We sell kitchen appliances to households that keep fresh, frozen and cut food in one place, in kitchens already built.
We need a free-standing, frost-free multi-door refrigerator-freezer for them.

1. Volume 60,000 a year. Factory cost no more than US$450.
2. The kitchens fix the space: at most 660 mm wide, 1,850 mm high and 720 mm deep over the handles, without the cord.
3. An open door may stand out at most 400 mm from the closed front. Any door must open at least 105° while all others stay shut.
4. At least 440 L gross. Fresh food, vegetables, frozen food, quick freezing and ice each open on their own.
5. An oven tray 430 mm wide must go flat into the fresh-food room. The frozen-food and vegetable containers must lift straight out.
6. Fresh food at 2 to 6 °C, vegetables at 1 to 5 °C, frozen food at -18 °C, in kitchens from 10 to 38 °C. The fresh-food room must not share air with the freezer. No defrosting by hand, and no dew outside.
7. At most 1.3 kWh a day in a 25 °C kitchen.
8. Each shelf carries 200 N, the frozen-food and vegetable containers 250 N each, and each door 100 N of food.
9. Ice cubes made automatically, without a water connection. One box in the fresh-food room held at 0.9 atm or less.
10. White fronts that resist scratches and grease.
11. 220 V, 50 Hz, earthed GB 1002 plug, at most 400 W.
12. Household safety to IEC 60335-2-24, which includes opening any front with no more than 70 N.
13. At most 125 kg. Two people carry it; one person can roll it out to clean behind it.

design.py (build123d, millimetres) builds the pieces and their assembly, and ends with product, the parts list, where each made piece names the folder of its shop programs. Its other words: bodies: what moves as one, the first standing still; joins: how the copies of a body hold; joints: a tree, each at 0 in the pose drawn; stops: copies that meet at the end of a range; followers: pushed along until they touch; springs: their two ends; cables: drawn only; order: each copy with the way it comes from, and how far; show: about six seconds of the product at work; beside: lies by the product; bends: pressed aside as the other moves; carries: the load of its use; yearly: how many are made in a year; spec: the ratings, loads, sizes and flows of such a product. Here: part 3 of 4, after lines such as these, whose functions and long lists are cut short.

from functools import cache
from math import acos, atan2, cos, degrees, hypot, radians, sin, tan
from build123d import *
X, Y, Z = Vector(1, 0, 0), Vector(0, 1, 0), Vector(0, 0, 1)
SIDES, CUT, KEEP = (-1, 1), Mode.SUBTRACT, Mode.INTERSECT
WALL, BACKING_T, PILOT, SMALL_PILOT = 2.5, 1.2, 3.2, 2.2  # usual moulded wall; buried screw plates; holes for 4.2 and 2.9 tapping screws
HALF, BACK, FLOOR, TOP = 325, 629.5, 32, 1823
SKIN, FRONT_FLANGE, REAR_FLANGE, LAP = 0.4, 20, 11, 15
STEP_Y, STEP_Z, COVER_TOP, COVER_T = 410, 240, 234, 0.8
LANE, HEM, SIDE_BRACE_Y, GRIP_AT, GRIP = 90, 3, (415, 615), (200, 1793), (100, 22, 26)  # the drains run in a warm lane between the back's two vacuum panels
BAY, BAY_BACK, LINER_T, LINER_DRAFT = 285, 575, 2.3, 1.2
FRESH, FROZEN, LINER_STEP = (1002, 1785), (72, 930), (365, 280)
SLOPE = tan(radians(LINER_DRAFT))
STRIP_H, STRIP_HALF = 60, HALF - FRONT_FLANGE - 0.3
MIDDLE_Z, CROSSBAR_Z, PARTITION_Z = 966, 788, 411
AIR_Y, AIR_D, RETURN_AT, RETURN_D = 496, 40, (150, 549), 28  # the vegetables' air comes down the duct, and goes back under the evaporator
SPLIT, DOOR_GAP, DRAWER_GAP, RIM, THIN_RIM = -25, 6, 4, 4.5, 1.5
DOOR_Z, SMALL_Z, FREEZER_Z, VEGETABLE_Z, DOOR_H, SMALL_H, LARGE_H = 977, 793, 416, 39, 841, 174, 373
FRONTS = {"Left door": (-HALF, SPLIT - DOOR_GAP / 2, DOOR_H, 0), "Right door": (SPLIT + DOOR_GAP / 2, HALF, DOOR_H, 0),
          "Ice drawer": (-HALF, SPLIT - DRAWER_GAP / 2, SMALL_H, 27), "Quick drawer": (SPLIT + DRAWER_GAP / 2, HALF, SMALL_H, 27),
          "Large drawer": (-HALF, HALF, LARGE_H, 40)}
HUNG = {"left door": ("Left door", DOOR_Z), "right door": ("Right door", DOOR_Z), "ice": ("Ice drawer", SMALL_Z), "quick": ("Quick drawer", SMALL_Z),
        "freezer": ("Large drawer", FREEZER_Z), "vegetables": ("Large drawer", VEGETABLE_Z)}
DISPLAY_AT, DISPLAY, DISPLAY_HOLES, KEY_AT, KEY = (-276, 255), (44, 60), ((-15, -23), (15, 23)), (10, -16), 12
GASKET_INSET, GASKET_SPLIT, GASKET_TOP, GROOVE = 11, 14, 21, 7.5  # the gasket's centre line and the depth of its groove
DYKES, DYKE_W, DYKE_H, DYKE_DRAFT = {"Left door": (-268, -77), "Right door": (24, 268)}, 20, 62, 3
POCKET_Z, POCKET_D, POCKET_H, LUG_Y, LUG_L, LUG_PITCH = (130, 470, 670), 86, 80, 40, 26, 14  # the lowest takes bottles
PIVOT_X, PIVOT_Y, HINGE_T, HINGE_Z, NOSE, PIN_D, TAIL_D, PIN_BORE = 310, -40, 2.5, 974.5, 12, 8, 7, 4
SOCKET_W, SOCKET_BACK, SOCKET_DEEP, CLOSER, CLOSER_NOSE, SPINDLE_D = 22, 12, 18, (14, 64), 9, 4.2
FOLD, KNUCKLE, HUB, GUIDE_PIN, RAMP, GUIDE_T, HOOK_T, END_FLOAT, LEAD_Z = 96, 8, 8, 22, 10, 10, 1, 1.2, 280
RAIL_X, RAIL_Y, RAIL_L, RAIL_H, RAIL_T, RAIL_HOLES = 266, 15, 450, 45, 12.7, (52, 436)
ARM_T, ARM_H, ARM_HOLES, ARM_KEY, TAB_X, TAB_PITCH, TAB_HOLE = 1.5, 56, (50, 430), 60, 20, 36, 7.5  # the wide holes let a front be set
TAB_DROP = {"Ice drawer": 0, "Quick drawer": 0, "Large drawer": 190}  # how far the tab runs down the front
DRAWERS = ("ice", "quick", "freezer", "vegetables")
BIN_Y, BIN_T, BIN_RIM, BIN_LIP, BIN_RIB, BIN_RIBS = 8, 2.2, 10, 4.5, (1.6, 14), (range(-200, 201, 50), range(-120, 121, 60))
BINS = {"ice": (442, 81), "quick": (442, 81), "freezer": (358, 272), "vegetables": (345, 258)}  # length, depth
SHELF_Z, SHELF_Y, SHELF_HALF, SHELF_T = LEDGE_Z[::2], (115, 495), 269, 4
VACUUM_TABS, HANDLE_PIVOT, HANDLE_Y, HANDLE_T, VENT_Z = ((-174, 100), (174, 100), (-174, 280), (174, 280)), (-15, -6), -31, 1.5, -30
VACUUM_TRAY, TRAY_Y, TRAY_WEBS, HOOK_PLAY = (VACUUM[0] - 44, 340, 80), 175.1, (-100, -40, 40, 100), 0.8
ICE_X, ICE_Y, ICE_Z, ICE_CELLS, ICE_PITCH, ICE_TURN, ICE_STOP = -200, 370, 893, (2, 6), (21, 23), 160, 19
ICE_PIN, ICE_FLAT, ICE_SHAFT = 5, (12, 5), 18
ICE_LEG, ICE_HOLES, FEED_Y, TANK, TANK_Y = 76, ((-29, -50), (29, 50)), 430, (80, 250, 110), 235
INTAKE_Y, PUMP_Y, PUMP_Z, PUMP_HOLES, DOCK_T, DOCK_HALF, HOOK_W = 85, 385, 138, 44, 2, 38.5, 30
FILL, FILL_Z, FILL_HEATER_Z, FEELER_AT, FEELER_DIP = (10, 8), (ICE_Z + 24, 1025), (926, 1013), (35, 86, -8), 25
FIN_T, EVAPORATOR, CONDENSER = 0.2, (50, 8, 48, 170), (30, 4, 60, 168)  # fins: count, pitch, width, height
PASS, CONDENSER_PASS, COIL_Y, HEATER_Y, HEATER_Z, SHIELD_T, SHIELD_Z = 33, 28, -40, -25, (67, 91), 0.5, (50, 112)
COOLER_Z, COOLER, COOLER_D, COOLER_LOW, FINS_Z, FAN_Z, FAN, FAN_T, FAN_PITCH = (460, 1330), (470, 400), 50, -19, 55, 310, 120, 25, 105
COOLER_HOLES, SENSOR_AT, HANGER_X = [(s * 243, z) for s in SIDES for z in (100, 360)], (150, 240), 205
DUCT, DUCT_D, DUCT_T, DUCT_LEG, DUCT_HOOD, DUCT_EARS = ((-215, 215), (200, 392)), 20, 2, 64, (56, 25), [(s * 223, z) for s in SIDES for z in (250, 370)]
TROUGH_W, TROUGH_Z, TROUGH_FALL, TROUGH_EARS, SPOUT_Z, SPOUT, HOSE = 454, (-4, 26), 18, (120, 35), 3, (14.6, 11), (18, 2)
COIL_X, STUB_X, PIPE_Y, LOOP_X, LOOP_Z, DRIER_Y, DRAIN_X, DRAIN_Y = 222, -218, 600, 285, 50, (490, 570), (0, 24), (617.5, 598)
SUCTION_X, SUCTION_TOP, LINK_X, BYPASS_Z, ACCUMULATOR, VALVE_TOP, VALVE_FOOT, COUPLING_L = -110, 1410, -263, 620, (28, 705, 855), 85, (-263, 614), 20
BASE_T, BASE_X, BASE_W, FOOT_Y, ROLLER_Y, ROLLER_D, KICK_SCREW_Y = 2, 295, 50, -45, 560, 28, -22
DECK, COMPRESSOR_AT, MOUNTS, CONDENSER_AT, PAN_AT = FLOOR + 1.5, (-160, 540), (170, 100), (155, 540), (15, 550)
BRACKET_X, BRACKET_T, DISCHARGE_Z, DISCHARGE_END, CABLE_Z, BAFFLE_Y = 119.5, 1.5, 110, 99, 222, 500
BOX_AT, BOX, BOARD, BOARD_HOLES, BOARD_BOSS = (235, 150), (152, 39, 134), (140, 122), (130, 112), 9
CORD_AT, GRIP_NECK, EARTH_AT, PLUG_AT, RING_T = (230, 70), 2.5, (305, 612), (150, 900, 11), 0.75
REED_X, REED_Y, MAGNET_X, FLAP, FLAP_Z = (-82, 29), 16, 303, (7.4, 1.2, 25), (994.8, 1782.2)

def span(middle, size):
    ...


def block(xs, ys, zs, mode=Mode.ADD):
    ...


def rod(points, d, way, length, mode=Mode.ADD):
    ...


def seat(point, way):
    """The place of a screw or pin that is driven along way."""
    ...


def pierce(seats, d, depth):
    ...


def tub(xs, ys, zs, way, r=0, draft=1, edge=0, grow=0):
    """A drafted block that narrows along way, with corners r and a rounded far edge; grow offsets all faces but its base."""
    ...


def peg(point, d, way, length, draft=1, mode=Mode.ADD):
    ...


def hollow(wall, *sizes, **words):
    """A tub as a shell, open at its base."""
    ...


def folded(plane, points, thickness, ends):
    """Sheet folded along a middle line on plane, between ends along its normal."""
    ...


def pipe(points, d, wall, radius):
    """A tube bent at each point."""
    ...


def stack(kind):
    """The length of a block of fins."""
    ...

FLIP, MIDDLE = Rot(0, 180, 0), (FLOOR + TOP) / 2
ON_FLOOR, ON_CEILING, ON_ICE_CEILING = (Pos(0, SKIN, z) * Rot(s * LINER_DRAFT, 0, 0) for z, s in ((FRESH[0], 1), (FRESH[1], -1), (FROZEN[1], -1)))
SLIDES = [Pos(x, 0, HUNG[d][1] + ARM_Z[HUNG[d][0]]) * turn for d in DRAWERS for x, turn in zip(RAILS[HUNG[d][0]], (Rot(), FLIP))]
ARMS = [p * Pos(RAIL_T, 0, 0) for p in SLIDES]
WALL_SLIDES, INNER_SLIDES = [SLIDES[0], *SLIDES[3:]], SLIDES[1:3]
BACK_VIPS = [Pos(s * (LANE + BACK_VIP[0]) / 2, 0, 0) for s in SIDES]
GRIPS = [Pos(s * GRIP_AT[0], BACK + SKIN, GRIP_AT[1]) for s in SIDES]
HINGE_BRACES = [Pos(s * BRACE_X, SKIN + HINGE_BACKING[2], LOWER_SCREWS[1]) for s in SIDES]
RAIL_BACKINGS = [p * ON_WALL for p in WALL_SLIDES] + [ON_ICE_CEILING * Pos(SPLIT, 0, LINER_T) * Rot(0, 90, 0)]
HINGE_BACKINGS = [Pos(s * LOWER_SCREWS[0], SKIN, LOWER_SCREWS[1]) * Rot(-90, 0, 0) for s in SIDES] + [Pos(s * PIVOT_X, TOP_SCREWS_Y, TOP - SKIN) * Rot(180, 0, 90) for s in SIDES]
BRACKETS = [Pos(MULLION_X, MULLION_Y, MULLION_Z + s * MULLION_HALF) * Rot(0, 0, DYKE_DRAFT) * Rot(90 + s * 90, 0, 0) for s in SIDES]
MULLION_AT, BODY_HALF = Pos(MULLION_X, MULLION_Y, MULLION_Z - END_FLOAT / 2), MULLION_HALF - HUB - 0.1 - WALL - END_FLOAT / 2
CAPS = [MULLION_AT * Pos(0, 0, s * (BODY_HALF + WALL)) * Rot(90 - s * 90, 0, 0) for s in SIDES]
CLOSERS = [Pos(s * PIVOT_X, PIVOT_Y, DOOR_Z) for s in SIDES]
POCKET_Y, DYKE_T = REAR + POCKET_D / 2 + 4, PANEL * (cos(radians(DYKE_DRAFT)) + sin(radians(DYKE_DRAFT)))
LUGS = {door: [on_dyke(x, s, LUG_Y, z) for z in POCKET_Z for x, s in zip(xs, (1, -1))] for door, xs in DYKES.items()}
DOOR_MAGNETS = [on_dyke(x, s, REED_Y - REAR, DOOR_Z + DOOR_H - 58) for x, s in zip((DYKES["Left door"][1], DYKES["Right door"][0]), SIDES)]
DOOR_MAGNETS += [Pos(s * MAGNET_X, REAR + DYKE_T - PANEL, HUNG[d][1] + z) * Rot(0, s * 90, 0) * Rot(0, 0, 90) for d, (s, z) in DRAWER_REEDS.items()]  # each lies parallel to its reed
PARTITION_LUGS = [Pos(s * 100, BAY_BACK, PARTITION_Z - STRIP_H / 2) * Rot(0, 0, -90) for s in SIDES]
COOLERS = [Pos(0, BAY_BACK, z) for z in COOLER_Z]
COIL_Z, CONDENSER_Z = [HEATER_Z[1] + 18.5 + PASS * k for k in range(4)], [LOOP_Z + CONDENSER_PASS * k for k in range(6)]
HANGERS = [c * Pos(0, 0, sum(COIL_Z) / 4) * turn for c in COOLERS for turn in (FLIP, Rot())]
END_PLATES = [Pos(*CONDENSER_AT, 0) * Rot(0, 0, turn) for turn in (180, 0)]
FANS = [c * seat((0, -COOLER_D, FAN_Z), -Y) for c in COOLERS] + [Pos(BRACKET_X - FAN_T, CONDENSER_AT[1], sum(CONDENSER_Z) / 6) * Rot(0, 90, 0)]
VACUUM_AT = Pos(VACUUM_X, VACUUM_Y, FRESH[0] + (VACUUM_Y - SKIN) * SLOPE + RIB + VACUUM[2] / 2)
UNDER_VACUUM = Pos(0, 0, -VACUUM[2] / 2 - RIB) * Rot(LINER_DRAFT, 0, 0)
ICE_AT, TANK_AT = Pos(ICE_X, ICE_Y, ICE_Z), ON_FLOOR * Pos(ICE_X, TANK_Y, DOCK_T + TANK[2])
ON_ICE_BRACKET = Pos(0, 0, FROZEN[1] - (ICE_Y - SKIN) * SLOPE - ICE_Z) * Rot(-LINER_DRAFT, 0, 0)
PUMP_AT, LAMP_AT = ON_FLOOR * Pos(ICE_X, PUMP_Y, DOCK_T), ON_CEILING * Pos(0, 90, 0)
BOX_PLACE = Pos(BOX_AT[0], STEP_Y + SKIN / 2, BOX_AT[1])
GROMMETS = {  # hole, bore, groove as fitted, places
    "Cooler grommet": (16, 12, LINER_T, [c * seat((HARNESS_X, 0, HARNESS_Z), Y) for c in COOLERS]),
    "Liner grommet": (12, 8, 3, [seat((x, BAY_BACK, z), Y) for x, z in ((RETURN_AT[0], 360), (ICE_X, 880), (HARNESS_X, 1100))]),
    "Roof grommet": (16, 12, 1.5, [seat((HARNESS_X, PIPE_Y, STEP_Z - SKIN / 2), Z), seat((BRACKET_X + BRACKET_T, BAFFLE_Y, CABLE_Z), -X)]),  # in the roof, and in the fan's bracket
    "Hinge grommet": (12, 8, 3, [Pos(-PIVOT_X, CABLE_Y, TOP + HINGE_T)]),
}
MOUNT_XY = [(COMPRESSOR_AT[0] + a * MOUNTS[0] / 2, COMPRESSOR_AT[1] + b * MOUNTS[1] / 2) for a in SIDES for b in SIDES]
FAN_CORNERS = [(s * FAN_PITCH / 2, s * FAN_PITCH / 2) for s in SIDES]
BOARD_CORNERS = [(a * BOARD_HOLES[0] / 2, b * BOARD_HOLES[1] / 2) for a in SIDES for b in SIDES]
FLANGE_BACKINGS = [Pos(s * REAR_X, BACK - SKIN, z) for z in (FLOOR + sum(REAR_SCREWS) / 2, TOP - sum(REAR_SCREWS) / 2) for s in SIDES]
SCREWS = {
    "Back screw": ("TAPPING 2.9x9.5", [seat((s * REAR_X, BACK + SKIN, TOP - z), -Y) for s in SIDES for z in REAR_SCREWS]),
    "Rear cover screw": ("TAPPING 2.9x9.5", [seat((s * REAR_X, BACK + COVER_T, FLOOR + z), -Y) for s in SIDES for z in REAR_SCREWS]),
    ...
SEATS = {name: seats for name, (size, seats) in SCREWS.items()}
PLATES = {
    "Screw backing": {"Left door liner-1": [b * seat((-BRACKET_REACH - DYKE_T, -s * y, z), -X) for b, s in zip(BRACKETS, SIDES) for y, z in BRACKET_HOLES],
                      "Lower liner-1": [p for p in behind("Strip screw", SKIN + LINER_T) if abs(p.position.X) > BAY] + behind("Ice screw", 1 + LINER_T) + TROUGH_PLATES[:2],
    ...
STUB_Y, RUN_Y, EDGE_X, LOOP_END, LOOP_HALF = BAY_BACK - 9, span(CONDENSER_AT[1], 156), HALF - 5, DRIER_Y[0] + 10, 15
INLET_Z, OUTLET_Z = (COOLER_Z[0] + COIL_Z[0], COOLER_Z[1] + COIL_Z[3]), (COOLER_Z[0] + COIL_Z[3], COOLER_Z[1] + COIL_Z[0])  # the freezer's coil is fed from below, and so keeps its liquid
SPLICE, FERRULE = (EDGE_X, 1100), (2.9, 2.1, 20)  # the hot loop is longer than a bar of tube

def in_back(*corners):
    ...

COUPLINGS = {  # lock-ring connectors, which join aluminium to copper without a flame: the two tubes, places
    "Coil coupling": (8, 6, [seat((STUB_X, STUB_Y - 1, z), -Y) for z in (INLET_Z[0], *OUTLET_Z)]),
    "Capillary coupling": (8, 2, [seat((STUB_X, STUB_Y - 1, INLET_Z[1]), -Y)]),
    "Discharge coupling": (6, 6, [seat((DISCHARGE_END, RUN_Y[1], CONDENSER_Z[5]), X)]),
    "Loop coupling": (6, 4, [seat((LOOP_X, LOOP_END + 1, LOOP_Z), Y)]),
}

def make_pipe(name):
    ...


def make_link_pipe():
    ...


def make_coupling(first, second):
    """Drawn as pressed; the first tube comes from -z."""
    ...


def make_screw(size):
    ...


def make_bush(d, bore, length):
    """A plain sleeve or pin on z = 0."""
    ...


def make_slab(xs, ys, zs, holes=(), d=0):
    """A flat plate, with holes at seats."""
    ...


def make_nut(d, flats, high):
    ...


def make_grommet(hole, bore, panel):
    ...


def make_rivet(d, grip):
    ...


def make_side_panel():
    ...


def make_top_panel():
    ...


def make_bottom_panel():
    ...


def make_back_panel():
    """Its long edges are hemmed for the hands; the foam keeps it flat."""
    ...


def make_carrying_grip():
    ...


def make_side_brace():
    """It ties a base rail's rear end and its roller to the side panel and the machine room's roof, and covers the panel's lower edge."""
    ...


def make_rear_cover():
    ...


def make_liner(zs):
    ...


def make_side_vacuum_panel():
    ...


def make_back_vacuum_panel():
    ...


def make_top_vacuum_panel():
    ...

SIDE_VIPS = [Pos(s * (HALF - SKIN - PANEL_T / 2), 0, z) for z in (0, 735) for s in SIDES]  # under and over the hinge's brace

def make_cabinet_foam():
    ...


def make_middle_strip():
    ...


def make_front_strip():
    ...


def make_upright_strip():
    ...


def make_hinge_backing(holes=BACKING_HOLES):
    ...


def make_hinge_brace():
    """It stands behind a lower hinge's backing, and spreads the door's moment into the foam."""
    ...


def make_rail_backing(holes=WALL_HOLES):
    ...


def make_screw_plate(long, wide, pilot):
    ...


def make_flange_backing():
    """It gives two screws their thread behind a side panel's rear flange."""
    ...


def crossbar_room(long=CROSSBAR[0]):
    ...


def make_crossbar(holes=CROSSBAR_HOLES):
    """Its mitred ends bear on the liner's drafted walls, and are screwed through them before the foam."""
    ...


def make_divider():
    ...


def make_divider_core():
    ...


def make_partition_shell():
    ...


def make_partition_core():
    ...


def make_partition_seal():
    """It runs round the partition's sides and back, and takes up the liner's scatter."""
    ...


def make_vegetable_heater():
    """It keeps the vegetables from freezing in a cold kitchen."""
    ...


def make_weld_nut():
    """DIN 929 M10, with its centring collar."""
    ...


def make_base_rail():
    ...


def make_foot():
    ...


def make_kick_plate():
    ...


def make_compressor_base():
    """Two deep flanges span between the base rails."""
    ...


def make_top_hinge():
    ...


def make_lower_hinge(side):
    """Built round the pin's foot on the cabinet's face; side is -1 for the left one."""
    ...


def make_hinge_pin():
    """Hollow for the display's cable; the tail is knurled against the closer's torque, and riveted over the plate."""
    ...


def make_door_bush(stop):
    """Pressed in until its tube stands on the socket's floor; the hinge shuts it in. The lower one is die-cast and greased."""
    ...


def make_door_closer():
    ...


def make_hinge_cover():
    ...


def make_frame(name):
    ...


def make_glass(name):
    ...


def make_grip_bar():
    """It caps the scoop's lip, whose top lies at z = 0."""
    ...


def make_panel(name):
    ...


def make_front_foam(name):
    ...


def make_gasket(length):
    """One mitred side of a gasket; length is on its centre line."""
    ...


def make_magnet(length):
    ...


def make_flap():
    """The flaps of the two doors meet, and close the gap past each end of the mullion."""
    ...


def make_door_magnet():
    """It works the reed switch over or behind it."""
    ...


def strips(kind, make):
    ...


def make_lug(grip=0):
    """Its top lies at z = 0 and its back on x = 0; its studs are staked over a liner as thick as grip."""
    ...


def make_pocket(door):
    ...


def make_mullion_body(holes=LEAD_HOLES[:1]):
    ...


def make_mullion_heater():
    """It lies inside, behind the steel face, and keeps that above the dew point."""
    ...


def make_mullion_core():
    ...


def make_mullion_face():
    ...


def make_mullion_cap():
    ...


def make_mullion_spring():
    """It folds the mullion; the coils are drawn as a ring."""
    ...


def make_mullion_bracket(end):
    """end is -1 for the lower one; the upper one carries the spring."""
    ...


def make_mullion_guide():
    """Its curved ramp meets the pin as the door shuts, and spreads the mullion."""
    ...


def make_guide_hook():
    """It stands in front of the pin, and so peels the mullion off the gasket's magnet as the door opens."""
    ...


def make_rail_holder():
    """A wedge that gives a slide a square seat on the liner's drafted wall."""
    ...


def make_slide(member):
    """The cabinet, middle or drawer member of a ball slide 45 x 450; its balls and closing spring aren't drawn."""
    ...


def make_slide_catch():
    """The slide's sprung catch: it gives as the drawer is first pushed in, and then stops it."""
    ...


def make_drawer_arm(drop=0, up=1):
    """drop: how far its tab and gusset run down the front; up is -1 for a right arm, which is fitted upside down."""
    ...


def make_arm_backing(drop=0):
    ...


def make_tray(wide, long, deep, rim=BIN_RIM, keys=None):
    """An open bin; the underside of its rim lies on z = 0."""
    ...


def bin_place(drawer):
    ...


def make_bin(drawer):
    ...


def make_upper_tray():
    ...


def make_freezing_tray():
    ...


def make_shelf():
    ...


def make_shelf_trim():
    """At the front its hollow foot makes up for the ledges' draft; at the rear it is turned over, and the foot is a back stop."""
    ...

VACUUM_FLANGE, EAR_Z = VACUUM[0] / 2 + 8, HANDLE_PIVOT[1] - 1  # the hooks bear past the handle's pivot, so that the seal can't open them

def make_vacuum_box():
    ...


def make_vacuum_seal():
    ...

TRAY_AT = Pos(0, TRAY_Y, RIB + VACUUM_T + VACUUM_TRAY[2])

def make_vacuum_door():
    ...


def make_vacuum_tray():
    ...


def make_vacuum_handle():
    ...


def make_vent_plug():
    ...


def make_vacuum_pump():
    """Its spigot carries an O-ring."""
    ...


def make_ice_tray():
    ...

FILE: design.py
def make_ice_bracket():
    y, top = ICE_LEG - 0.5, ON_ICE_BRACKET.position.Z - 0.5
    with BuildLine() as slot:
        CenterArc((0, 0), ICE_STOP, 0.6 - ICE_TURN, ICE_TURN - 1.2)
    with BuildPart() as bracket:
        add(folded(Plane.YZ, [(-y, -27), (-y, top + y * SLOPE), (y, top - y * SLOPE), (y, -27)], 1, span(0, 72)))
        with BuildSketch(Plane.XZ.offset(ICE_LEG - 2)):
            Circle(ICE_PIN / 2 + 0.2)
            SlotArc(slot.line.edge(), ICE_PIN + 0.4)
        extrude(amount=3, mode=CUT)
        block(span(0, 16), (ICE_LEG - 2, ICE_LEG + 1), (-27, 8), CUT)
        rod([(s * 29, ICE_LEG - 2, 0) for s in SIDES], 3.2, Y, 3, CUT)
        pierce([ON_ICE_BRACKET * Pos(x, y, 1) for x, y in ICE_HOLES], 3.2, 3)
        pierce([ON_ICE_BRACKET * Pos(0, FEED_Y - ICE_Y, 1)], FILL[0] + 3, 3)
    return bracket.part


def make_ice_drive():
    with BuildPart() as drive:
        block(span(0, 70), (ICE_LEG, ICE_LEG + 40), span(0, 44))
        rod([(0, ICE_LEG, 0)], ICE_SHAFT + 0.2, Y, 12, CUT)
        rod([(s * 29, ICE_LEG, 0) for s in SIDES], SMALL_PILOT, Y, 10, CUT)
        rod([FEELER_AT], 6.2, -X, 8, CUT)
    return drive.part


def make_feeler():
    """The drive dips it into the bin before each harvest; it is parked over the bin's notch."""
    with BuildPart() as feeler:
        rod([(-7.8, 0, 0)], 6, X, 12.8)
        block((2, 5), (-110, 4), span(0, 8))
    return feeler.part


def make_ice_coupling():
    with BuildPart() as coupling:
        rod([(0, ICE_LEG + 0.2, 0)], ICE_SHAFT, Y, 11.8)
        block(span(0, ICE_FLAT[0] + 0.2), (ICE_LEG, ICE_LEG + 8.5), span(0, ICE_FLAT[1] + 0.2), CUT)
    return coupling.part


def make_tank():
    return make_tray(*TANK, 4)


HOOK_Y = TANK[1] / 2 + 4.2
HOOK_WINDOWS = [(span(0, HOOK_W + 2), (s * (HOOK_Y - 3), s * HOOK_Y), (-BIN_T - 0.1, 2), -Z) for s in SIDES]


def make_tank_lid():
    """It snaps under the tank's rim at both ends; a long sleeve and a fork keep the intake pipe aimed at the pump."""
    high = PUMP_Z - TANK[2] - BIN_T
    with BuildPart() as lid:
        add(tub(span(0, TANK[0] + 8), span(0, 2 * HOOK_Y + 4), (0, 2), Z, 12))
        add(tub(span(0, TANK[0] - 5), span(0, TANK[1] - 5), (-6, 0), -Z, 20, 2))
        add(tub(span(0, TANK[0] - 9), span(0, TANK[1] - 9), (-6, 0), Z, 18), mode=CUT)
        with BuildSketch(Plane.YZ):
            Polygon((HOOK_Y - 0.9, 0), (HOOK_Y - 0.8, -BIN_T - 0.1), (HOOK_Y + 0.4, -5), (HOOK_Y + 1.6, -5), (HOOK_Y + 1.8, 0), align=None)
            mirror(about=Plane.YZ)
        extrude(amount=HOOK_W / 2, both=True)
        add([tub(*window) for window in HOOK_WINDOWS], mode=CUT)
        peg((0, INTAKE_Y, 2), 12, Z, 6)
        peg((0, INTAKE_Y, 0), 12, -Z, 14)
        rod([(0, INTAKE_Y, -2)], 7.92, Z, 4, CUT)
        peg((0, INTAKE_Y, -14), 8.3, Z, 12, 0.55, CUT)
        peg((0, INTAKE_Y, 8), 8.3, -Z, 6, mode=CUT)
        add(tub(span(0, 18), span(INTAKE_Y + 33, 2.4), (2, high + 3), Z, draft=0.6))
        rod([(0, INTAKE_Y + 30, high)], 8.2, Y, 6, CUT)
        block(span(0, 8.2), span(INTAKE_Y + 33, 6), (high, high + 3), CUT)
        rod([(0, -INTAKE_Y, 0)], 2, Z, 2, CUT)  # air hole
    return lid.part


def make_tank_guide():
    """The tank slides between its walls, led in by its round corners, up to the stop; the pump stands on its far end."""
    front, stop = TANK_Y - TANK[1] / 2 + 10, TANK_Y + TANK[1] / 2 - 2
    with BuildPart() as guide:
        add(tub(span(0, 2 * DOCK_HALF + 13), (front - 1, PUMP_Y + 16), (0, DOCK_T), Z, 3))
        add(tub(span(0, 2 * DOCK_HALF + 4.4), (front + 2, stop + 2.2), (DOCK_T, DOCK_T + 20), Z, draft=0.6))
        add(tub(span(0, 2 * DOCK_HALF + 0.4), (front, stop + 0.2), (DOCK_T, DOCK_T + 20), -Z, draft=0.6), mode=CUT)
        rod([(x, PUMP_Y, 0) for x in span(0, PUMP_HOLES)], 3.2, Z, DOCK_T, CUT)
    return guide.part


def make_water_pump():
    """The tank's intake pipe plugs through a funnel into an O-ring in its socket, and pulls out with the tank."""
    with BuildPart() as pump:
        rod([(0, 0, 0)], 28, Z, PUMP_Z + 12)
        add(make_slab(span(0, PUMP_HOLES + 12), span(0, 16), (0, 3), [Pos(x, 0, 3) for x in span(0, PUMP_HOLES)], 3.2))
        rod([(0, 0, PUMP_Z)], 19, -Y, 20)
        peg((0, -20, PUMP_Z), 16, Y, 7, 30, CUT)
        rod([(0, 0, PUMP_Z)], 5.4, Y, 22)
        rod([(0, -4, PUMP_Z)], 8.1, -Y, 16, CUT)
        rod([(0, -4, PUMP_Z)], 3, Y, 26, CUT)
    return pump.part


# Cooling
def notches(places, d, mouth):
    """Seats for tubes, open toward x = 0."""
    with BuildSketch() as cut:
        for x, z in places:
            with Locations((x, z)):
                Circle(d / 2)
                Rectangle(x + 1, mouth, align=(Align.MAX, Align.CENTER))
    return cut.sketch


FINS_Y, CONDENSER_LOW = -(COOLER_D + EVAPORATOR[2]) / 2, LOOP_Z - CONDENSER_PASS / 2


def fin_flanges(kind):
    wide, high = kind[2:]
    if kind == EVAPORATOR:
        return [((wide, 10), (wide, high - 2)), *[((0, z - FINS_Z + 6.5), (0, z - FINS_Z + PASS - 6.5)) for z in COIL_Z[::2]]]
    return [((2, z), (wide - 2, z)) for z in (0, high)]


def fin_outline(kind):
    """The tubes are furnace-brazed into their notches; the heater is pushed in later, through narrower mouths."""
    with BuildSketch() as fin:
        Rectangle(*kind[2:], align=Align.MIN)
        if kind == EVAPORATOR:  # meltwater runs in to drip over the trough
            chamfer(fin.vertices().group_by(Axis.Y)[0], 6)
            add(notches([(COIL_Y - FINS_Y, z - FINS_Z) for z in COIL_Z], 8.06, 8.06), mode=CUT)
            add(notches([(HEATER_Y - FINS_Y, z - FINS_Z) for z in HEATER_Z], 7.96, 7.2), mode=CUT)
        else:
            add(notches([(kind[2] / 2, z - CONDENSER_LOW) for z in CONDENSER_Z], 6.06, 6.06), mode=CUT)
    return fin.sketch


def make_fins(kind):
    fin = extrude(fin_outline(kind), FIN_T)
    flanges = [make_slab(*[(u, v) if u != v else (u, u + (-FIN_T if u else FIN_T)) for u, v in zip(a, b)], (0, stack(kind))) for a, b in fin_flanges(kind)]
    with BuildPart() as fins:
        add([Pos(0, 0, k * kind[1]) * fin for k in range(kind[0])] + flanges)
    return fins.part


def make_evaporator_hanger():
    """An end plate that is brazed to the coil and screwed to the back wall."""
    x = stack(EVAPORATOR) / 2 + 0.5
    with BuildPart() as hanger:
        add(folded(Plane.XY, [(x, COIL_Y - 7), (x, -0.5), (HANGER_X + 6.5, -0.5)], 1, span(0, 3 * PASS + 20)))
        with BuildSketch(Plane.YZ.offset(x - 1)):
            add(Pos(FINS_Y, 0) * notches([(COIL_Y - FINS_Y, z - sum(COIL_Z) / 4) for z in COIL_Z], 8.06, 8.06))
        extrude(amount=2, mode=CUT)
        rod([(HANGER_X, 0, 0)], 4.5, -Y, 1, CUT)
    return hanger.part


def make_condenser_foot():
    """An end plate that is brazed to the coil and screwed to the base."""
    y, z = (stack(CONDENSER) + BRACKET_T) / 2, DECK + BRACKET_T / 2
    with BuildPart() as foot:
        add(folded(Plane.YZ, [(y, CONDENSER_LOW + CONDENSER[3]), (y, z), (y + 16.5, z)], BRACKET_T, span(0, 50)))
        with BuildSketch(Plane.XZ.offset(-y - 1)):
            add(Pos(-25, 0) * notches([(25, z) for z in CONDENSER_Z], 6.06, 6.06))
        extrude(amount=2, mode=CUT)
        pierce([END_PLATES[1].inverse() * p for p in SEATS["Condenser screw"][2:]], 4.5, BRACKET_T)
    return foot.part


def make_heat_shield():
    """It clips over the fins' foot, and stands between the heater and the cover, liner and trough; air and water pass its slots."""
    front, back = span(-COOLER_D / 2, EVAPORATOR[2] + SHIELD_T - 0.4)
    with BuildPart() as shield:
        add(folded(Plane.YZ, [(front, SHIELD_Z[1]), (front, SHIELD_Z[0]), (back, SHIELD_Z[0]), (back, SHIELD_Z[1])], SHIELD_T, span(0, stack(EVAPORATOR))))
        with BuildSketch(Plane.XY.offset(SHIELD_Z[0])):
            with Locations((0, HEATER_Y)):
                with GridLocations(64, 28, 6, 2):
                    SlotOverall(58, 10)
        extrude(amount=1, both=True, mode=CUT)
    return shield.part


COOLER_BOX, UNDER_COOLER = (span(0, COOLER[0]), (-COOLER_D - WALL, 0), (COOLER_LOW - 20, COOLER[1]), -Y), (span(0, 2 * HALF), (-BACK, 9), (COOLER_LOW - 50, COOLER_LOW))


def make_cooler_cover():
    """Its open foot takes in the air from below."""
    top = FINS_Z + EVAPORATOR[3] + 1
    with BuildPart() as cover:
        add([tub(span(x, 20), (-WALL, 0), span(z, 16), -Y, 3) for x, z in COOLER_HOLES])
        hollow(WALL, *COOLER_BOX, r=8, edge=4)
        block(*UNDER_COOLER, CUT)
        for s in SIDES:  # ledges that keep the air from passing beside the fins; leads pass behind
            add(tub((s * 195, s * (COOLER[0] / 2 - 1.5)), (-COOLER_D, -4), (top, top + WALL), Y, draft=0.5))
        for x, z in DUCT_EARS:
            peg((x, -COOLER_D, z), 6.5, Y, 7)
        with BuildSketch(Plane.XZ.offset(COOLER_D)):
            with Locations((0, FAN_Z)):
                with GridLocations(1, 10, 1, 10):
                    Rectangle(FAN, 6)
                Circle(FAN / 2 - 3, mode=KEEP)
                Rectangle(6, FAN, mode=CUT)
            with Locations(*[(s * 130, 37) for s in SIDES]):
                with GridLocations(60, 10, 3, 2):
                    SlotOverall(54, 6)
        extrude(amount=WALL, mode=CUT)
        pierce([seat((0, -COOLER_D, FAN_Z), -Y) * seat((x, y, -WALL), Z) for x, y in FAN_CORNERS], 5.5, WALL)
        pierce([seat((x, -WALL, z), Y) for x, z in COOLER_HOLES], 4.5, WALL)
        rod([(x, -COOLER_D - WALL, z) for x, z in DUCT_EARS], SMALL_PILOT, Y, 10, CUT)
    return cover.part


DUCT_Y = -COOLER_D - WALL
DUCT_NOTCHES = [(span(s * 130, 130), (DUCT_Y - 14, DUCT_Y), span(DUCT[1][1], 12), -Y) for s in SIDES]


def make_air_duct():
    """It shares out the fan's air: up along the ceiling, forward at two heights, and down its leg to the vegetables' flap or the vacuum compartment."""
    rooms = [(DUCT[0], DUCT_D, DUCT[1]), (span(0, DUCT_LEG), DUCT_D, (COOLER_LOW - 20, FAN_Z)), (span(0, DUCT_LEG + 2), DUCT_HOOD[0], (COOLER_LOW - 20, DUCT_HOOD[1]))]
    with BuildPart() as duct:
        add([tub(span(x, 20), (DUCT_Y - DUCT_T, DUCT_Y), span(z, 12), -Y, 3) for x, z in DUCT_EARS])
        for grow, mode in ((0, Mode.ADD), (-DUCT_T, CUT)):
            add([tub(xs, (DUCT_Y - deep, DUCT_Y), zs, -Y, 6, grow=grow) for xs, deep, zs in rooms], mode=mode)
        block(*UNDER_COOLER, CUT)
        add([tub(*notch) for notch in DUCT_NOTCHES], mode=CUT)
        with BuildSketch(Plane.XZ.offset(DUCT_D - DUCT_Y)):
            with Locations(*[(s * 135, z) for s in SIDES for z in (220, 298)]):
                with GridLocations(66, 10, 2, 2):
                    SlotOverall(60, 6)
        extrude(amount=-DUCT_T, mode=CUT)
        rod([(x, DUCT_Y, z) for x, z in DUCT_EARS], 3.2, -Y, DUCT_T, CUT)
    return duct.part


def over_floor(lift, half=TROUGH_W / 2):
    """All that lies above the trough's underside, lifted."""
    with BuildPart() as above:
        with BuildSketch(Plane.XZ):
            ends = TROUGH_Z[0] + lift + TROUGH_FALL * half / (TROUGH_W / 2)
            Polygon((-half, ends), (0, TROUGH_Z[0] + lift), (half, ends), (half, TROUGH_Z[1]), (-half, TROUGH_Z[1]), align=None)
        extrude(amount=COOLER_D)
    return above.part


def make_trough():
    """Its floor falls from both ends to the spout."""
    sizes = (span(0, TROUGH_W), (2 - COOLER_D, 0), (TROUGH_Z[0] - 5, TROUGH_Z[1]), -Z, 6)
    with BuildPart() as trough:
        add(tub(*sizes) & over_floor(0))
        rod([(0, -1.5, SPOUT_Z)], SPOUT[0], Y, 11.5)
        add(tub(*sizes, grow=-2) & over_floor(2), mode=CUT)
        add([tub(span(s * TROUGH_EARS[0], 16), (-2, 0), (TROUGH_Z[1], TROUGH_EARS[1] + 6), Z, draft=0.55) for s in SIDES])
        rod([(0, -3, SPOUT_Z)], SPOUT[1], Y, 13, CUT)
        rod([(s * TROUGH_EARS[0], 0, TROUGH_EARS[1]) for s in SIDES], 3.2, -Y, 2, CUT)
    return trough.part


def make_heater():
    """A hairpin, so that its sheath carries only 0.7 W a square centimetre."""
    with BuildPart() as heater:
        add(pipe([(x, HEATER_Y, HEATER_Z[k]) for x, k in ((215, 0), (-212, 0), (-212, 1), (215, 1))], 8, 0, (HEATER_Z[1] - HEATER_Z[0]) / 2))
        rod([(205, HEATER_Y, z) for z in HEATER_Z], 12, X, 20)
    return heater.part


def make_trough_heater():
    """It is stuck under the freezer's trough, on the dry side, and keeps the drain from icing up."""
    with BuildPart() as foil:
        add(over_floor(-0.8, 200) - over_floor(0))
        block(span(0, TROUGH_W), (6 - COOLER_D, -2), (-20, 20), KEEP)
    return foil.part


def make_fan_frame():
    with BuildPart() as frame:
        add(tub(span(0, FAN), span(0, FAN), (0, FAN_T), Z, 6, 0))
        rod([(0, 0, 0)], FAN - 4.4, Z, FAN_T, CUT)
        block(span(0, FAN), span(0, 6), (0, 3))
        rod([(0, 0, 0)], 42, Z, 3)
        rod([(0, 0, 0)], 8, Z, 18)
        with GridLocations(FAN_PITCH, FAN_PITCH, 2, 2):
            Cylinder(4.3 / 2, 2 * FAN_T, mode=CUT)
    return frame.part


def make_fan_rotor():
    with BuildPart() as rotor:
        with PolarLocations(0, 7):
            with Locations(Location((37, 0, 14), (40, 0, 0))):
                Box(36, 24, 1.5)
        rod([(0, 0, 3.2)], 42, Z, 20)
        rod([(0, 0, 0)], 8.1, Z, 18.1, CUT)
    return rotor.part


def make_fan_bracket():
    """It shuts the machine room from wall to wall, so that all of the fan's air is room air."""
    x, z = BRACKET_X + BRACKET_T / 2, DECK + BRACKET_T / 2
    with BuildPart() as bracket:
        add(folded(Plane.XZ, [(x - 24, z), (x, z), (x, COVER_TOP)], BRACKET_T, (-STEP_Y - 1, 1 - BACK)))
        pierce([FANS[2] * Pos(0, 0, FAN_T + 2)], FAN - 4.4, 4)
        pierce(SEATS["Fan screw"][4:], 5.5, 3)
        pierce(SEATS["Foot screw"], 4.5, 3)
        pierce(GROMMETS["Roof grommet"][3][1:], 16, 3)
        rod([(BRACKET_X, RUN_Y[1], CONDENSER_Z[5])], 9, X, BRACKET_T, CUT)
    return bracket.part


def make_compressor():
    x, y = COMPRESSOR_AT
    with BuildPart() as compressor:
        with BuildSketch(Plane((x, y, DECK + 20))):
            Ellipse(90, 68)
        extrude(amount=150)
        fillet(compressor.edges().group_by(Axis.Z)[-1], 35)
        block(span(x, MOUNTS[0] + 26), span(y, MOUNTS[1] + 26), (DECK + 18, DECK + 21))
        block((x - 50, x + 30), (y + 30, y + 82), (70, 165))  # the inverter
        rod([(x - 70, y, 120)], 6, -X, 32)  # the charging tube
        rod([(SUCTION_X, 452, 150)], 8, Y, 50)
        rod([(SUCTION_X, 452, 150)], 6.1, Y, 30, CUT)
        rod([(x + 25, RUN_Y[1], DISCHARGE_Z)], 7.6, X, 90)
        rod([(x + 70, RUN_Y[1], DISCHARGE_Z)], 6.1, X, 45, CUT)
    return compressor.part


def make_drier():
    with BuildPart() as drier:
        rod([(0, DRIER_Y[0], 0)], 19, Y, DRIER_Y[1] - DRIER_Y[0])
        chamfer(drier.edges().filter_by(GeomType.CIRCLE), 6)
        rod([(0, DRIER_Y[0], 0)], 4.1, Y, 80, CUT)
    return drier.part


def make_valve():
    """It feeds the fresh-food coil and then the freezer's, or the freezer's alone; its inside is drawn open to both"""
    x, y = VALVE_FOOT
    with BuildPart() as valve:
        rod([(-LOOP_X, PIPE_Y, VALVE_TOP)], 28, -Z, 44)
        rod([(-LOOP_X, DRIER_Y[1] - 10, LOOP_Z)], 4, Y, 30)
        add(make_slab((x - 12, x + 5), (PIPE_Y - 6, y + 6), (DECK, DECK + 1.5), SEATS["Valve screw"], 4.5))
        block((x - 12, x - 10.5), span(PIPE_Y, 12), (DECK, LOOP_Z))
        rod([(-LOOP_X, PIPE_Y, VALVE_TOP - 9)], 14, -Z, 30, CUT)
        rod([(-LOOP_X, PIPE_Y, LOOP_Z)], 3, -Y, 40, CUT)
        rod([(s * 4 - LOOP_X, PIPE_Y, VALVE_TOP) for s in SIDES], 2.1, -Z, 10, CUT)
    return valve.part


def make_accumulator(wall=1):
    """It holds back the liquid that leaves the freezer's coil."""
    d, low, high = ACCUMULATOR
    tail = [(STUB_X, STUB_Y, OUTLET_Z[0]), *in_back((STUB_X, OUTLET_Z[0]), (STUB_X, low + 14))]
    with BuildPart() as bottle:
        rod([(STUB_X, PIPE_Y, low)], d, Z, high - low)
        chamfer(bottle.edges().filter_by(GeomType.CIRCLE), 9)
        add(pipe(tail, 6, 0, 15))
        if wall:
            rod([(STUB_X, PIPE_Y, low + 11)], d - 2 * wall, Z, high - low - 22, CUT)
            rod([(STUB_X, PIPE_Y, high)], 6.1, -Z, 12, CUT)
            add(pipe(tail, 4.8, 0, 15), mode=CUT)
    return bottle.part


PAN = (span(0, 130), span(0, 136), (0, 45), -Z)


def make_pan():
    with BuildPart() as pan:
        add(tub(*PAN, 12, 2))
        block(span(0, 20), (-86, -60), (0, 2))
        add(tub(*PAN, 12, 2, grow=-2), mode=CUT)
        rod([(0, -78, 0)], 4.5, Z, 2, CUT)
    return pan.part


def make_damper():
    with BuildPart() as damper:
        rod([(0, 0, STRIP_H / 2)], AIR_D - 0.2, -Z, STRIP_H - 5)
        rod([(0, 0, STRIP_H / 2)], AIR_D + 10, Z, 3)
        rod([(0, 0, -STRIP_H)], AIR_D - 5, Z, 2 * STRIP_H, CUT)
        block(span(0, AIR_D - 2), span(0, 2), span(0, AIR_D - 6))  # the flap is drawn open and fixed
    return damper.part


# Electrics
BOX_SIZES = (span(0, BOX[0]), (0, BOX[1]), span(0, BOX[2]), Y)
BOX_NOTCHES = [(span(s * BOX[0] / 2, 12), (0, 10), span(0, 40), Y) for s in SIDES]


def make_board_box():
    with BuildPart() as box:
        block(span(0, 20), (0, WALL), span(0, BOX[2] + 28))
        hollow(WALL, *BOX_SIZES, r=5)
        bosses = [(x, BOX[1] - WALL - BOARD_BOSS, z) for x, z in BOARD_CORNERS]
        for x, y, z in bosses:
            peg((x, y + BOARD_BOSS, z), 6.5, -Y, BOARD_BOSS)
        rod(bosses, SMALL_PILOT, Y, BOARD_BOSS, CUT)
        add([tub(*notch) for notch in BOX_NOTCHES], mode=CUT)
        rod([(0, 0, s * (BOX[2] / 2 + 7)) for s in SIDES], 4.5, Y, WALL, CUT)
    return box.part


def make_main_board():
    return make_slab(span(0, BOARD[0]), span(0, BOARD[1]), (0, 1.6), [Pos(x, y, 2) for x, y in BOARD_CORNERS], 3.2)


def make_display_board():
    return make_slab(span(0, DISPLAY[0]), span(0, DISPLAY[1]), (0, 1.6), [Pos(x, y, 2) for x, y in DISPLAY_HOLES], 3.2)


def make_key_pad():
    """Conductive foam, squeezed between the key's electrode and the glass."""
    return make_slab(span(KEY_AT[0], KEY), span(KEY_AT[1], KEY), (1.6, 6.1))


def make_probe(d, grip, tip=0):
    """A thermistor or reed switch with a collar and a barb, pushed along -z into a hole; a thermistor's tip stands in the air."""
    with BuildPart() as probe:
        rod([(0, 0, 0)], d + 4, Z, 3)
        if tip:
            rod([(0, 0, 0)], d, Z, tip)
        rod([(0, 0, 0)], d - 0.1, -Z, 16 - tip / 2)
        peg((0, 0, -grip - 0.15), d + 0.8, -Z, 3, 10)
    return probe.part


def make_lamp():
    with BuildPart() as lamp:
        add(make_slab(span(0, 236), span(0, 20), (-2, 0), [Pos(s * 110, 0, 0) for s in SIDES], 3.2))
        add(tub(span(0, 200), span(0, 30), (-10, 0), -Z, 8, 5, 4))
    return lamp.part

def make_ring_terminal():
    with BuildPart() as terminal:
        rod([(0, 0, 0)], 8, Z, RING_T)
        block(span(0, 4), (3, 8), (0, RING_T))
        rod([(0, 7, 2.15)], 4.3, Y, 10)
        rod([(0, 0, 0)], 4.3, Z, 1, CUT)
    return terminal.part


def make_cord_grip():
    """Two hinged halves that kink the cord, and snap into a hole of 12 x 10.8; the barb bears on the cover."""
    with BuildPart() as grip:
        rod([(0, 0, 0)], 11.8, -Z, GRIP_NECK)
        peg((0, 0, -GRIP_NECK), 13, -Z, 7.1, 11.2)
        block(span(0, 15), span(0, 10.6), (-10, 0), KEEP)
        rod([(0, 0, 0)], 15, Z, 6.4)
        block(span(0, 15), span(0, 13.2), (-10, 7), KEEP)
        fillet(grip.faces().sort_by(Axis.Z)[-1].edges(), 0.8)
        rod([(0, 0, -10)], 6.8, Z, 17, CUT)
        rod([(0, y, z) for y, z in ((0.5, -9.6), (-0.5, -3.4), (0.5, 2.6))], 6.8, Z, 3.8, CUT)
        block(span(0, 15), span(0, 0.3), (-10, 0), CUT)
        block((-8, 0), span(0, 0.3), (0, 7), CUT)
    return grip.part


def make_plug():
    """Three flat pins to GB 1002, 10 A."""
    with BuildPart() as plug:
        add(tub(span(0, 36), (-20, 18), span(0, 22), Z, 12, 4, 3))
        rod([(0, -18, 0)], 11, -Y, 22)
        for at, turn, long in (((0, 10.3), 0, 21), ((-6.85, -4), -30, 18), ((6.85, -4), 30, 18)):
            add(Pos(*at, 11) * Rot(0, 0, turn) * make_slab(span(0, 1.5), span(0, 6.4), (0, long)))
    return plug.part


def at(places, piece):
    return [place * piece for place in places]


def screws(name):
    return at(SEATS[name], make_screw(SCREWS[name][0]))


def plates(name):
    return [place for places in PLATES[name].values() for place in places]


def grommets(name):
    return at(GROMMETS[name][3], make_grommet(*GROMMETS[name][:3]))


def couplings(name):
    return at(COUPLINGS[name][2], make_coupling(*COUPLINGS[name][:2]))


def fronts(name, make):
    return at([Pos(0, 0, z) for kind, z in HUNG.values() if kind == name], make(name))


if __name__ == "__main__":
    HERE, DROP = Location(), TAB_DROP["Large drawer"]
    assembly = Compound(children=[
        *at([Pos(-HALF, 0, MIDDLE), Pos(HALF, 0, MIDDLE) * FLIP], make_side_panel()),  # Side panel
        HERE * make_top_panel(),  # Top panel-1
        HERE * make_bottom_panel(),  # Bottom panel-1
        HERE * make_back_panel(),  # Back panel-1
        *at(GRIPS, make_carrying_grip()),  # Carrying grip
        *at([Pos(0, sum(SIDE_BRACE_Y) / 2, 0) * Rot(0, 0, turn) for turn in (180, 0)], make_side_brace()),  # Side brace
        HERE * make_rear_cover(),  # Rear cover-1
        HERE * make_liner(FRESH),  # Upper liner-1
        HERE * make_liner(FROZEN),  # Lower liner-1
        HERE * make_cabinet_foam(),  # Cabinet foam-1
        *at(SIDE_VIPS, make_side_vacuum_panel()),  # Side vacuum panel
        *at(BACK_VIPS, make_back_vacuum_panel()),  # Back vacuum panel
        HERE * make_top_vacuum_panel(),  # Top vacuum panel-1
        HERE * make_middle_strip(),  # Middle strip-1
        *at([Pos(0, 0, z) for z in (PARTITION_Z, CROSSBAR_Z)], make_front_strip()),  # Front strip
        HERE * make_upright_strip(),  # Upright strip-1
        *at(HINGE_BACKINGS, make_hinge_backing()),  # Hinge backing
        *at(HINGE_BRACES, make_hinge_brace()),  # Hinge brace
        *at(RAIL_BACKINGS, make_rail_backing()),  # Rail backing
        Pos(0, 0, CROSSBAR_Z) * make_crossbar(),  # Crossbar-1
        Pos(0, 0, CROSSBAR_Z) * crossbar_room(),  # Crossbar core-1
        HERE * make_divider(),  # Divider-1
        HERE * make_divider_core(),  # Divider core-1
        *at([Pos(0, 0, PARTITION_Z) * turn for turn in (FLIP, Rot())], make_partition_shell()),  # Partition shell
        Pos(0, 0, PARTITION_Z) * make_partition_core(),  # Partition core-1
        Pos(0, 0, PARTITION_Z) * make_partition_seal(),  # Partition seal-1
        Pos(0, 0, PARTITION_Z) * make_vegetable_heater(),  # Vegetable heater-1
        Pos(0, AIR_Y, PARTITION_Z) * make_damper(),  # Air flap-1
        *at([Pos(s * BASE_X, 0, 0) for s in SIDES], make_base_rail()),  # Base rail
        *at([Pos(s * BASE_X, FOOT_Y, FLOOR - BASE_T - 8) for s in SIDES], make_weld_nut()),  # Weld nut
        *at([Pos(s * BASE_X, FOOT_Y, 0) for s in SIDES], make_foot()),  # Levelling foot
        *at([seat((s * BASE_X - 22.5, ROLLER_Y, ROLLER_D / 2), -X) for s in SIDES], make_bush(ROLLER_D, 6.2, 45)),  # Roller
        *at([seat((s * BASE_X - BASE_W / 2 - BACKING_T * (s < 0), ROLLER_Y, ROLLER_D / 2), X) for s in SIDES], make_rivet(6, BASE_W + BACKING_T)),  # Roller axle
        HERE * make_kick_plate(),  # Kick plate-1
        HERE * make_compressor_base(),  # Compressor base-1
        *at([Pos(s * PIVOT_X, 0, TOP) for s in SIDES], make_top_hinge()),  # Top hinge
        Pos(-PIVOT_X, 0, HINGE_Z) * make_lower_hinge(-1),  # Left lower hinge-1
        Pos(PIVOT_X, 0, HINGE_Z) * make_lower_hinge(1),  # Right lower hinge-1
        *at([Pos(s * PIVOT_X, PIVOT_Y, z) * turn for z, turn in ((HINGE_Z, Rot()), (TOP, FLIP)) for s in SIDES], make_hinge_pin()),  # Hinge pin
        *at([Pos(s * PIVOT_X, 0, TOP) for s in SIDES], make_hinge_cover()),  # Hinge cover
        *at(CLOSERS, make_door_bush(True)),  # Stop bush
        *at(CLOSERS, make_door_closer()),  # Door closer
        *at([p * Pos(0, 0, 2) for p in CLOSERS], make_bush(SPINDLE_D, 0, 38)),  # Closer spindle
        *at([Pos(s * PIVOT_X, PIVOT_Y, DOOR_Z + DOOR_H) * FLIP for s in SIDES], make_door_bush(False)),  # Top bush
        *fronts("Left door", make_frame),  # Left door frame
        *fronts("Left door", make_glass),  # Left door glass
        *fronts("Left door", make_front_foam),  # Left door foam
        *fronts("Left door", make_panel),  # Left door liner
        *fronts("Right door", make_frame),  # Right door frame
        *fronts("Right door", make_glass),  # Right door glass
        *fronts("Right door", make_front_foam),  # Right door foam
        *fronts("Right door", make_panel),  # Right door liner
        *fronts("Ice drawer", make_frame),  # Ice drawer frame
        *fronts("Ice drawer", make_glass),  # Ice drawer glass
        *fronts("Ice drawer", make_front_foam),  # Ice drawer foam
        *fronts("Ice drawer", make_panel),  # Ice drawer liner
        *fronts("Quick drawer", make_frame),  # Quick drawer frame
        *fronts("Quick drawer", make_glass),  # Quick drawer glass
        *fronts("Quick drawer", make_front_foam),  # Quick drawer foam
        *fronts("Quick drawer", make_panel),  # Quick drawer liner
        *fronts("Large drawer", make_frame),  # Large drawer frame
        *fronts("Large drawer", make_glass),  # Large drawer glass
        *fronts("Large drawer", make_front_foam),  # Large drawer foam
        *fronts("Large drawer", make_panel),  # Large drawer liner
        *at([Pos(0, 0, z + LARGE_H - FRONTS["Large drawer"][3]) for z in (FREEZER_Z, VEGETABLE_Z)], make_grip_bar()),  # Grip bar
        *strips("Left", make_gasket),  # Left gasket
        *strips("Left", make_magnet),  # Left magnet
        *strips("Right", make_gasket),  # Right gasket
        *strips("Right", make_magnet),  # Right magnet
        *strips("Wide", make_gasket),  # Wide gasket
        *strips("Wide", make_magnet),  # Wide magnet
        *strips("Tall", make_gasket),  # Tall gasket
        *strips("Tall", make_magnet),  # Tall magnet
        *strips("Short", make_gasket),  # Short gasket
        *strips("Short", make_magnet),  # Short magnet
        *strips("Medium", make_gasket),  # Medium gasket
        *strips("Medium", make_magnet),  # Medium magnet
        *at([Pos(0, 0, DOOR_Z) * p for door in DYKES for p in LUGS[door]], make_lug(DYKE_T)),  # Lug
        *at(PARTITION_LUGS, make_lug(LINER_T)),  # Partition lug
        *at(plates("Screw backing"), make_screw_plate(11, 8, SMALL_PILOT)),  # Screw backing
        *at(FLANGE_BACKINGS, make_flange_backing()),  # Flange backing
        *at(plates("Screw plate"), make_screw_plate(16, 16, PILOT)),  # Screw plate
        *at([Pos(SPLIT + s * (GASKET_SPLIT - 6.7 - FLAP[0] / 2), -FLAP[1] / 2, z) for s in SIDES for z in FLAP_Z], make_flap()),  # Gasket flap
        *at(DOOR_MAGNETS, make_door_magnet()),  # Door magnet
        *at([Pos(sum(DYKES["Left door"]) / 2, POCKET_Y, DOOR_Z + z) for z in POCKET_Z], make_pocket("Left door")),  # Left pocket
        *at([Pos(sum(DYKES["Right door"]) / 2, POCKET_Y, DOOR_Z + z) for z in POCKET_Z], make_pocket("Right door")),  # Right pocket
        MULLION_AT * make_mullion_body(),  # Mullion body-1
        MULLION_AT * make_mullion_core(),  # Mullion core-1
        MULLION_AT * make_mullion_heater(),  # Mullion heater-1
        MULLION_AT * make_mullion_face(),  # Mullion face-1
        *at(CAPS, make_mullion_cap()),  # Mullion cap
        CAPS[1] * make_mullion_spring(),  # Mullion spring-1
        BRACKETS[0] * make_mullion_bracket(-1),  # Lower mullion bracket-1
        BRACKETS[1] * make_mullion_bracket(1),  # Upper mullion bracket-1
        CAPS[1] * Pos(GUIDE_PIN, 0, 3) * make_bush(6, 0, 22),  # Guide pin-1
        ON_CEILING * make_mullion_guide(),  # Mullion guide-1
        ON_CEILING * make_guide_hook(),  # Guide hook-1
        *at(WALL_SLIDES, make_rail_holder()),  # Rail holder
        *at(SLIDES, make_slide(0)),  # Cabinet rail
        *at(SLIDES, make_slide(1)),  # Middle rail
        *at(SLIDES, make_slide(2)),  # Drawer rail
        *at(SLIDES, make_slide_catch()),  # Slide catch
        *at([INNER_SLIDES[1] * seat((1.2, y, 0), -X) for y in RAIL_HOLES], make_nut(4, 7, 2)),  # Slide nut
        *at(ARMS[:4], make_drawer_arm()),  # Drawer arm
        *at(ARMS[4::2], make_drawer_arm(DROP)),  # Left drawer arm
        *at(ARMS[5::2], make_drawer_arm(DROP, -1)),  # Right drawer arm
        *at([p * seat((ARM_T, y, 0), -X) for p in ARMS for y in ARM_HOLES], make_rivet(4, ARM_T + 1.2)),  # Arm rivet
        *at(ARMS[:4], make_arm_backing()),  # Arm backing
        *at([Pos(0, 0, -DROP / 2) * p for p in ARMS[4:]], make_arm_backing(DROP)),  # Large arm backing
        bin_place("ice") * make_bin("ice"),  # Ice bin-1
        bin_place("quick") * make_bin("quick"),  # Quick bin-1
        bin_place("freezer") * make_bin("freezer"),  # Freezer bin-1
        bin_place("vegetables") * make_bin("vegetables"),  # Vegetable bin-1
        *at([bin_place(d) * Pos(0, BINS[d][0] / 2 - 110, BIN_T) for d in DRAWERS[2:]], make_upper_tray()),  # Upper tray
        bin_place("quick") * Pos(0, 0, BIN_T + 10 - BINS["quick"][1]) * make_freezing_tray(),  # Freezing tray-1
        *at([Pos(0, 0, z) for z in SHELF_Z], make_shelf()),  # Shelf
        *at([Pos(0, y, z + SHELF_T * k) * Rot(180 * k, 0, 0) for z in SHELF_Z for k, y in enumerate(SHELF_Y)], make_shelf_trim()),  # Shelf trim
        VACUUM_AT * make_vacuum_box(),  # Vacuum box-1
        VACUUM_AT * make_vacuum_seal(),  # Vacuum seal-1
        VACUUM_AT * make_vacuum_door(),  # Vacuum door-1
        VACUUM_AT * UNDER_VACUUM * TRAY_AT * make_vacuum_tray(),  # Vacuum tray-1
        VACUUM_AT * make_vacuum_handle(),  # Vacuum handle-1
        VACUUM_AT * make_vent_plug(),  # Vent plug-1

        *at([VACUUM_AT * seat((s * (VACUUM_FLANGE + HOOK_PLAY + 1.7), *HANDLE_PIVOT), -X * s) for s in SIDES], make_rivet(4, 6.2)),  # Handle rivet
        VACUUM_AT * make_vacuum_pump(),  # Vacuum pump-1
        ICE_AT * make_ice_bracket(),  # Ice bracket-1
        ICE_AT * make_ice_tray(),  # Ice tray-1
        ICE_AT * make_ice_drive(),  # Ice drive-1
        ICE_AT * make_ice_coupling(),  # Ice drive shaft-1
        ICE_AT * Pos(FEELER_AT) * make_feeler(),  # Ice feeler-1
        ON_FLOOR * Pos(ICE_X, 0, 0) * make_tank_guide(),  # Tank guide-1
        TANK_AT * make_tank(),  # Water tank-1
        TANK_AT * Pos(0, 0, BIN_T) * make_tank_lid(),  # Tank lid-1
        TANK_AT * make_pipe("Intake pipe"),  # Intake pipe-1
        PUMP_AT * make_water_pump(),  # Water pump-1
        HERE * make_pipe("Feed hose"),  # Feed hose-1
        Pos(ICE_X, FEED_Y, FILL_Z[0]) * make_bush(*FILL, FILL_Z[1] - FILL_Z[0]),  # Fill pipe-1
        Pos(ICE_X, FEED_Y, FILL_HEATER_Z[0]) * make_bush(FILL[0] + 2, FILL[0] + 0.05, FILL_HEATER_Z[1] - FILL_HEATER_Z[0]),  # Fill heater-1
        *at([c * Plane.YZ.location * Pos(FINS_Y, FINS_Z, -stack(EVAPORATOR) / 2) for c in COOLERS], make_fins(EVAPORATOR)),  # Evaporator fins
        *at(COOLERS, make_pipe("Evaporator coil")),  # Evaporator coil
        *at(COOLERS, make_cooler_cover()),  # Cooler cover
        *at(COOLERS, make_air_duct()),  # Air duct
        *at(HANGERS, make_evaporator_hanger()),  # Evaporator hanger
        COOLERS[0] * make_heat_shield(),  # Heat shield-1
        *at(COOLERS, make_trough()),  # Drain trough
        COOLERS[0] * make_heater(),  # Defrost heater-1
        COOLERS[0] * make_trough_heater(),  # Trough heater-1
        *at(FANS, make_fan_frame()),  # Fan
        *at(FANS, make_fan_rotor()),  # Fan rotor
        HERE * make_fan_bracket(),  # Fan bracket-1
        Pos(*CONDENSER_AT, CONDENSER_LOW) * Rot(90, 0, 0) * Pos(-CONDENSER[2] / 2, 0, -stack(CONDENSER) / 2) * make_fins(CONDENSER),  # Condenser fins-1
        *at(END_PLATES, make_condenser_foot()),  # Condenser foot
        HERE * make_pipe("Discharge pipe"),  # Discharge pipe-1
        HERE * make_pipe("Condenser coil"),  # Condenser coil-1
        HERE * make_pipe("Strip loop"),  # Strip loop-1
        Pos(SPLICE[0], SKIN + 2, SPLICE[1] - FERRULE[2] / 2) * make_bush(*FERRULE),  # Loop ferrule-1
        HERE * make_pipe("Flange loop"),  # Flange loop-1
        HERE * make_pipe("Capillary"),  # Capillary-1
        HERE * make_pipe("Bypass capillary"),  # Bypass capillary-1
        HERE * make_valve(),  # Refrigerant valve-1
        HERE * make_accumulator(),  # Accumulator-1
        *couplings("Coil coupling"),  # Coil coupling
        *couplings("Capillary coupling"),  # Capillary coupling
        *couplings("Discharge coupling"),  # Discharge coupling
        *couplings("Loop coupling"),  # Loop coupling
        HERE * make_link_pipe(),  # Link pipe-1
        HERE * make_pipe("Suction pipe"),  # Suction pipe-1
        HERE * make_pipe("Lower drain hose"),  # Lower drain hose-1
        HERE * make_pipe("Upper drain hose"),  # Upper drain hose-1
        Pos(-LOOP_X, 0, LOOP_Z) * make_drier(),  # Drier-1
        HERE * make_compressor(),  # Compressor-1
        *at([Pos(x, y, DECK) for x, y in MOUNT_XY], make_bush(22, 6, 18)),  # Compressor mount
        Pos(*PAN_AT, DECK) * make_pan(),  # Evaporation pan-1
        BOX_PLACE * make_board_box(),  # Board box-1
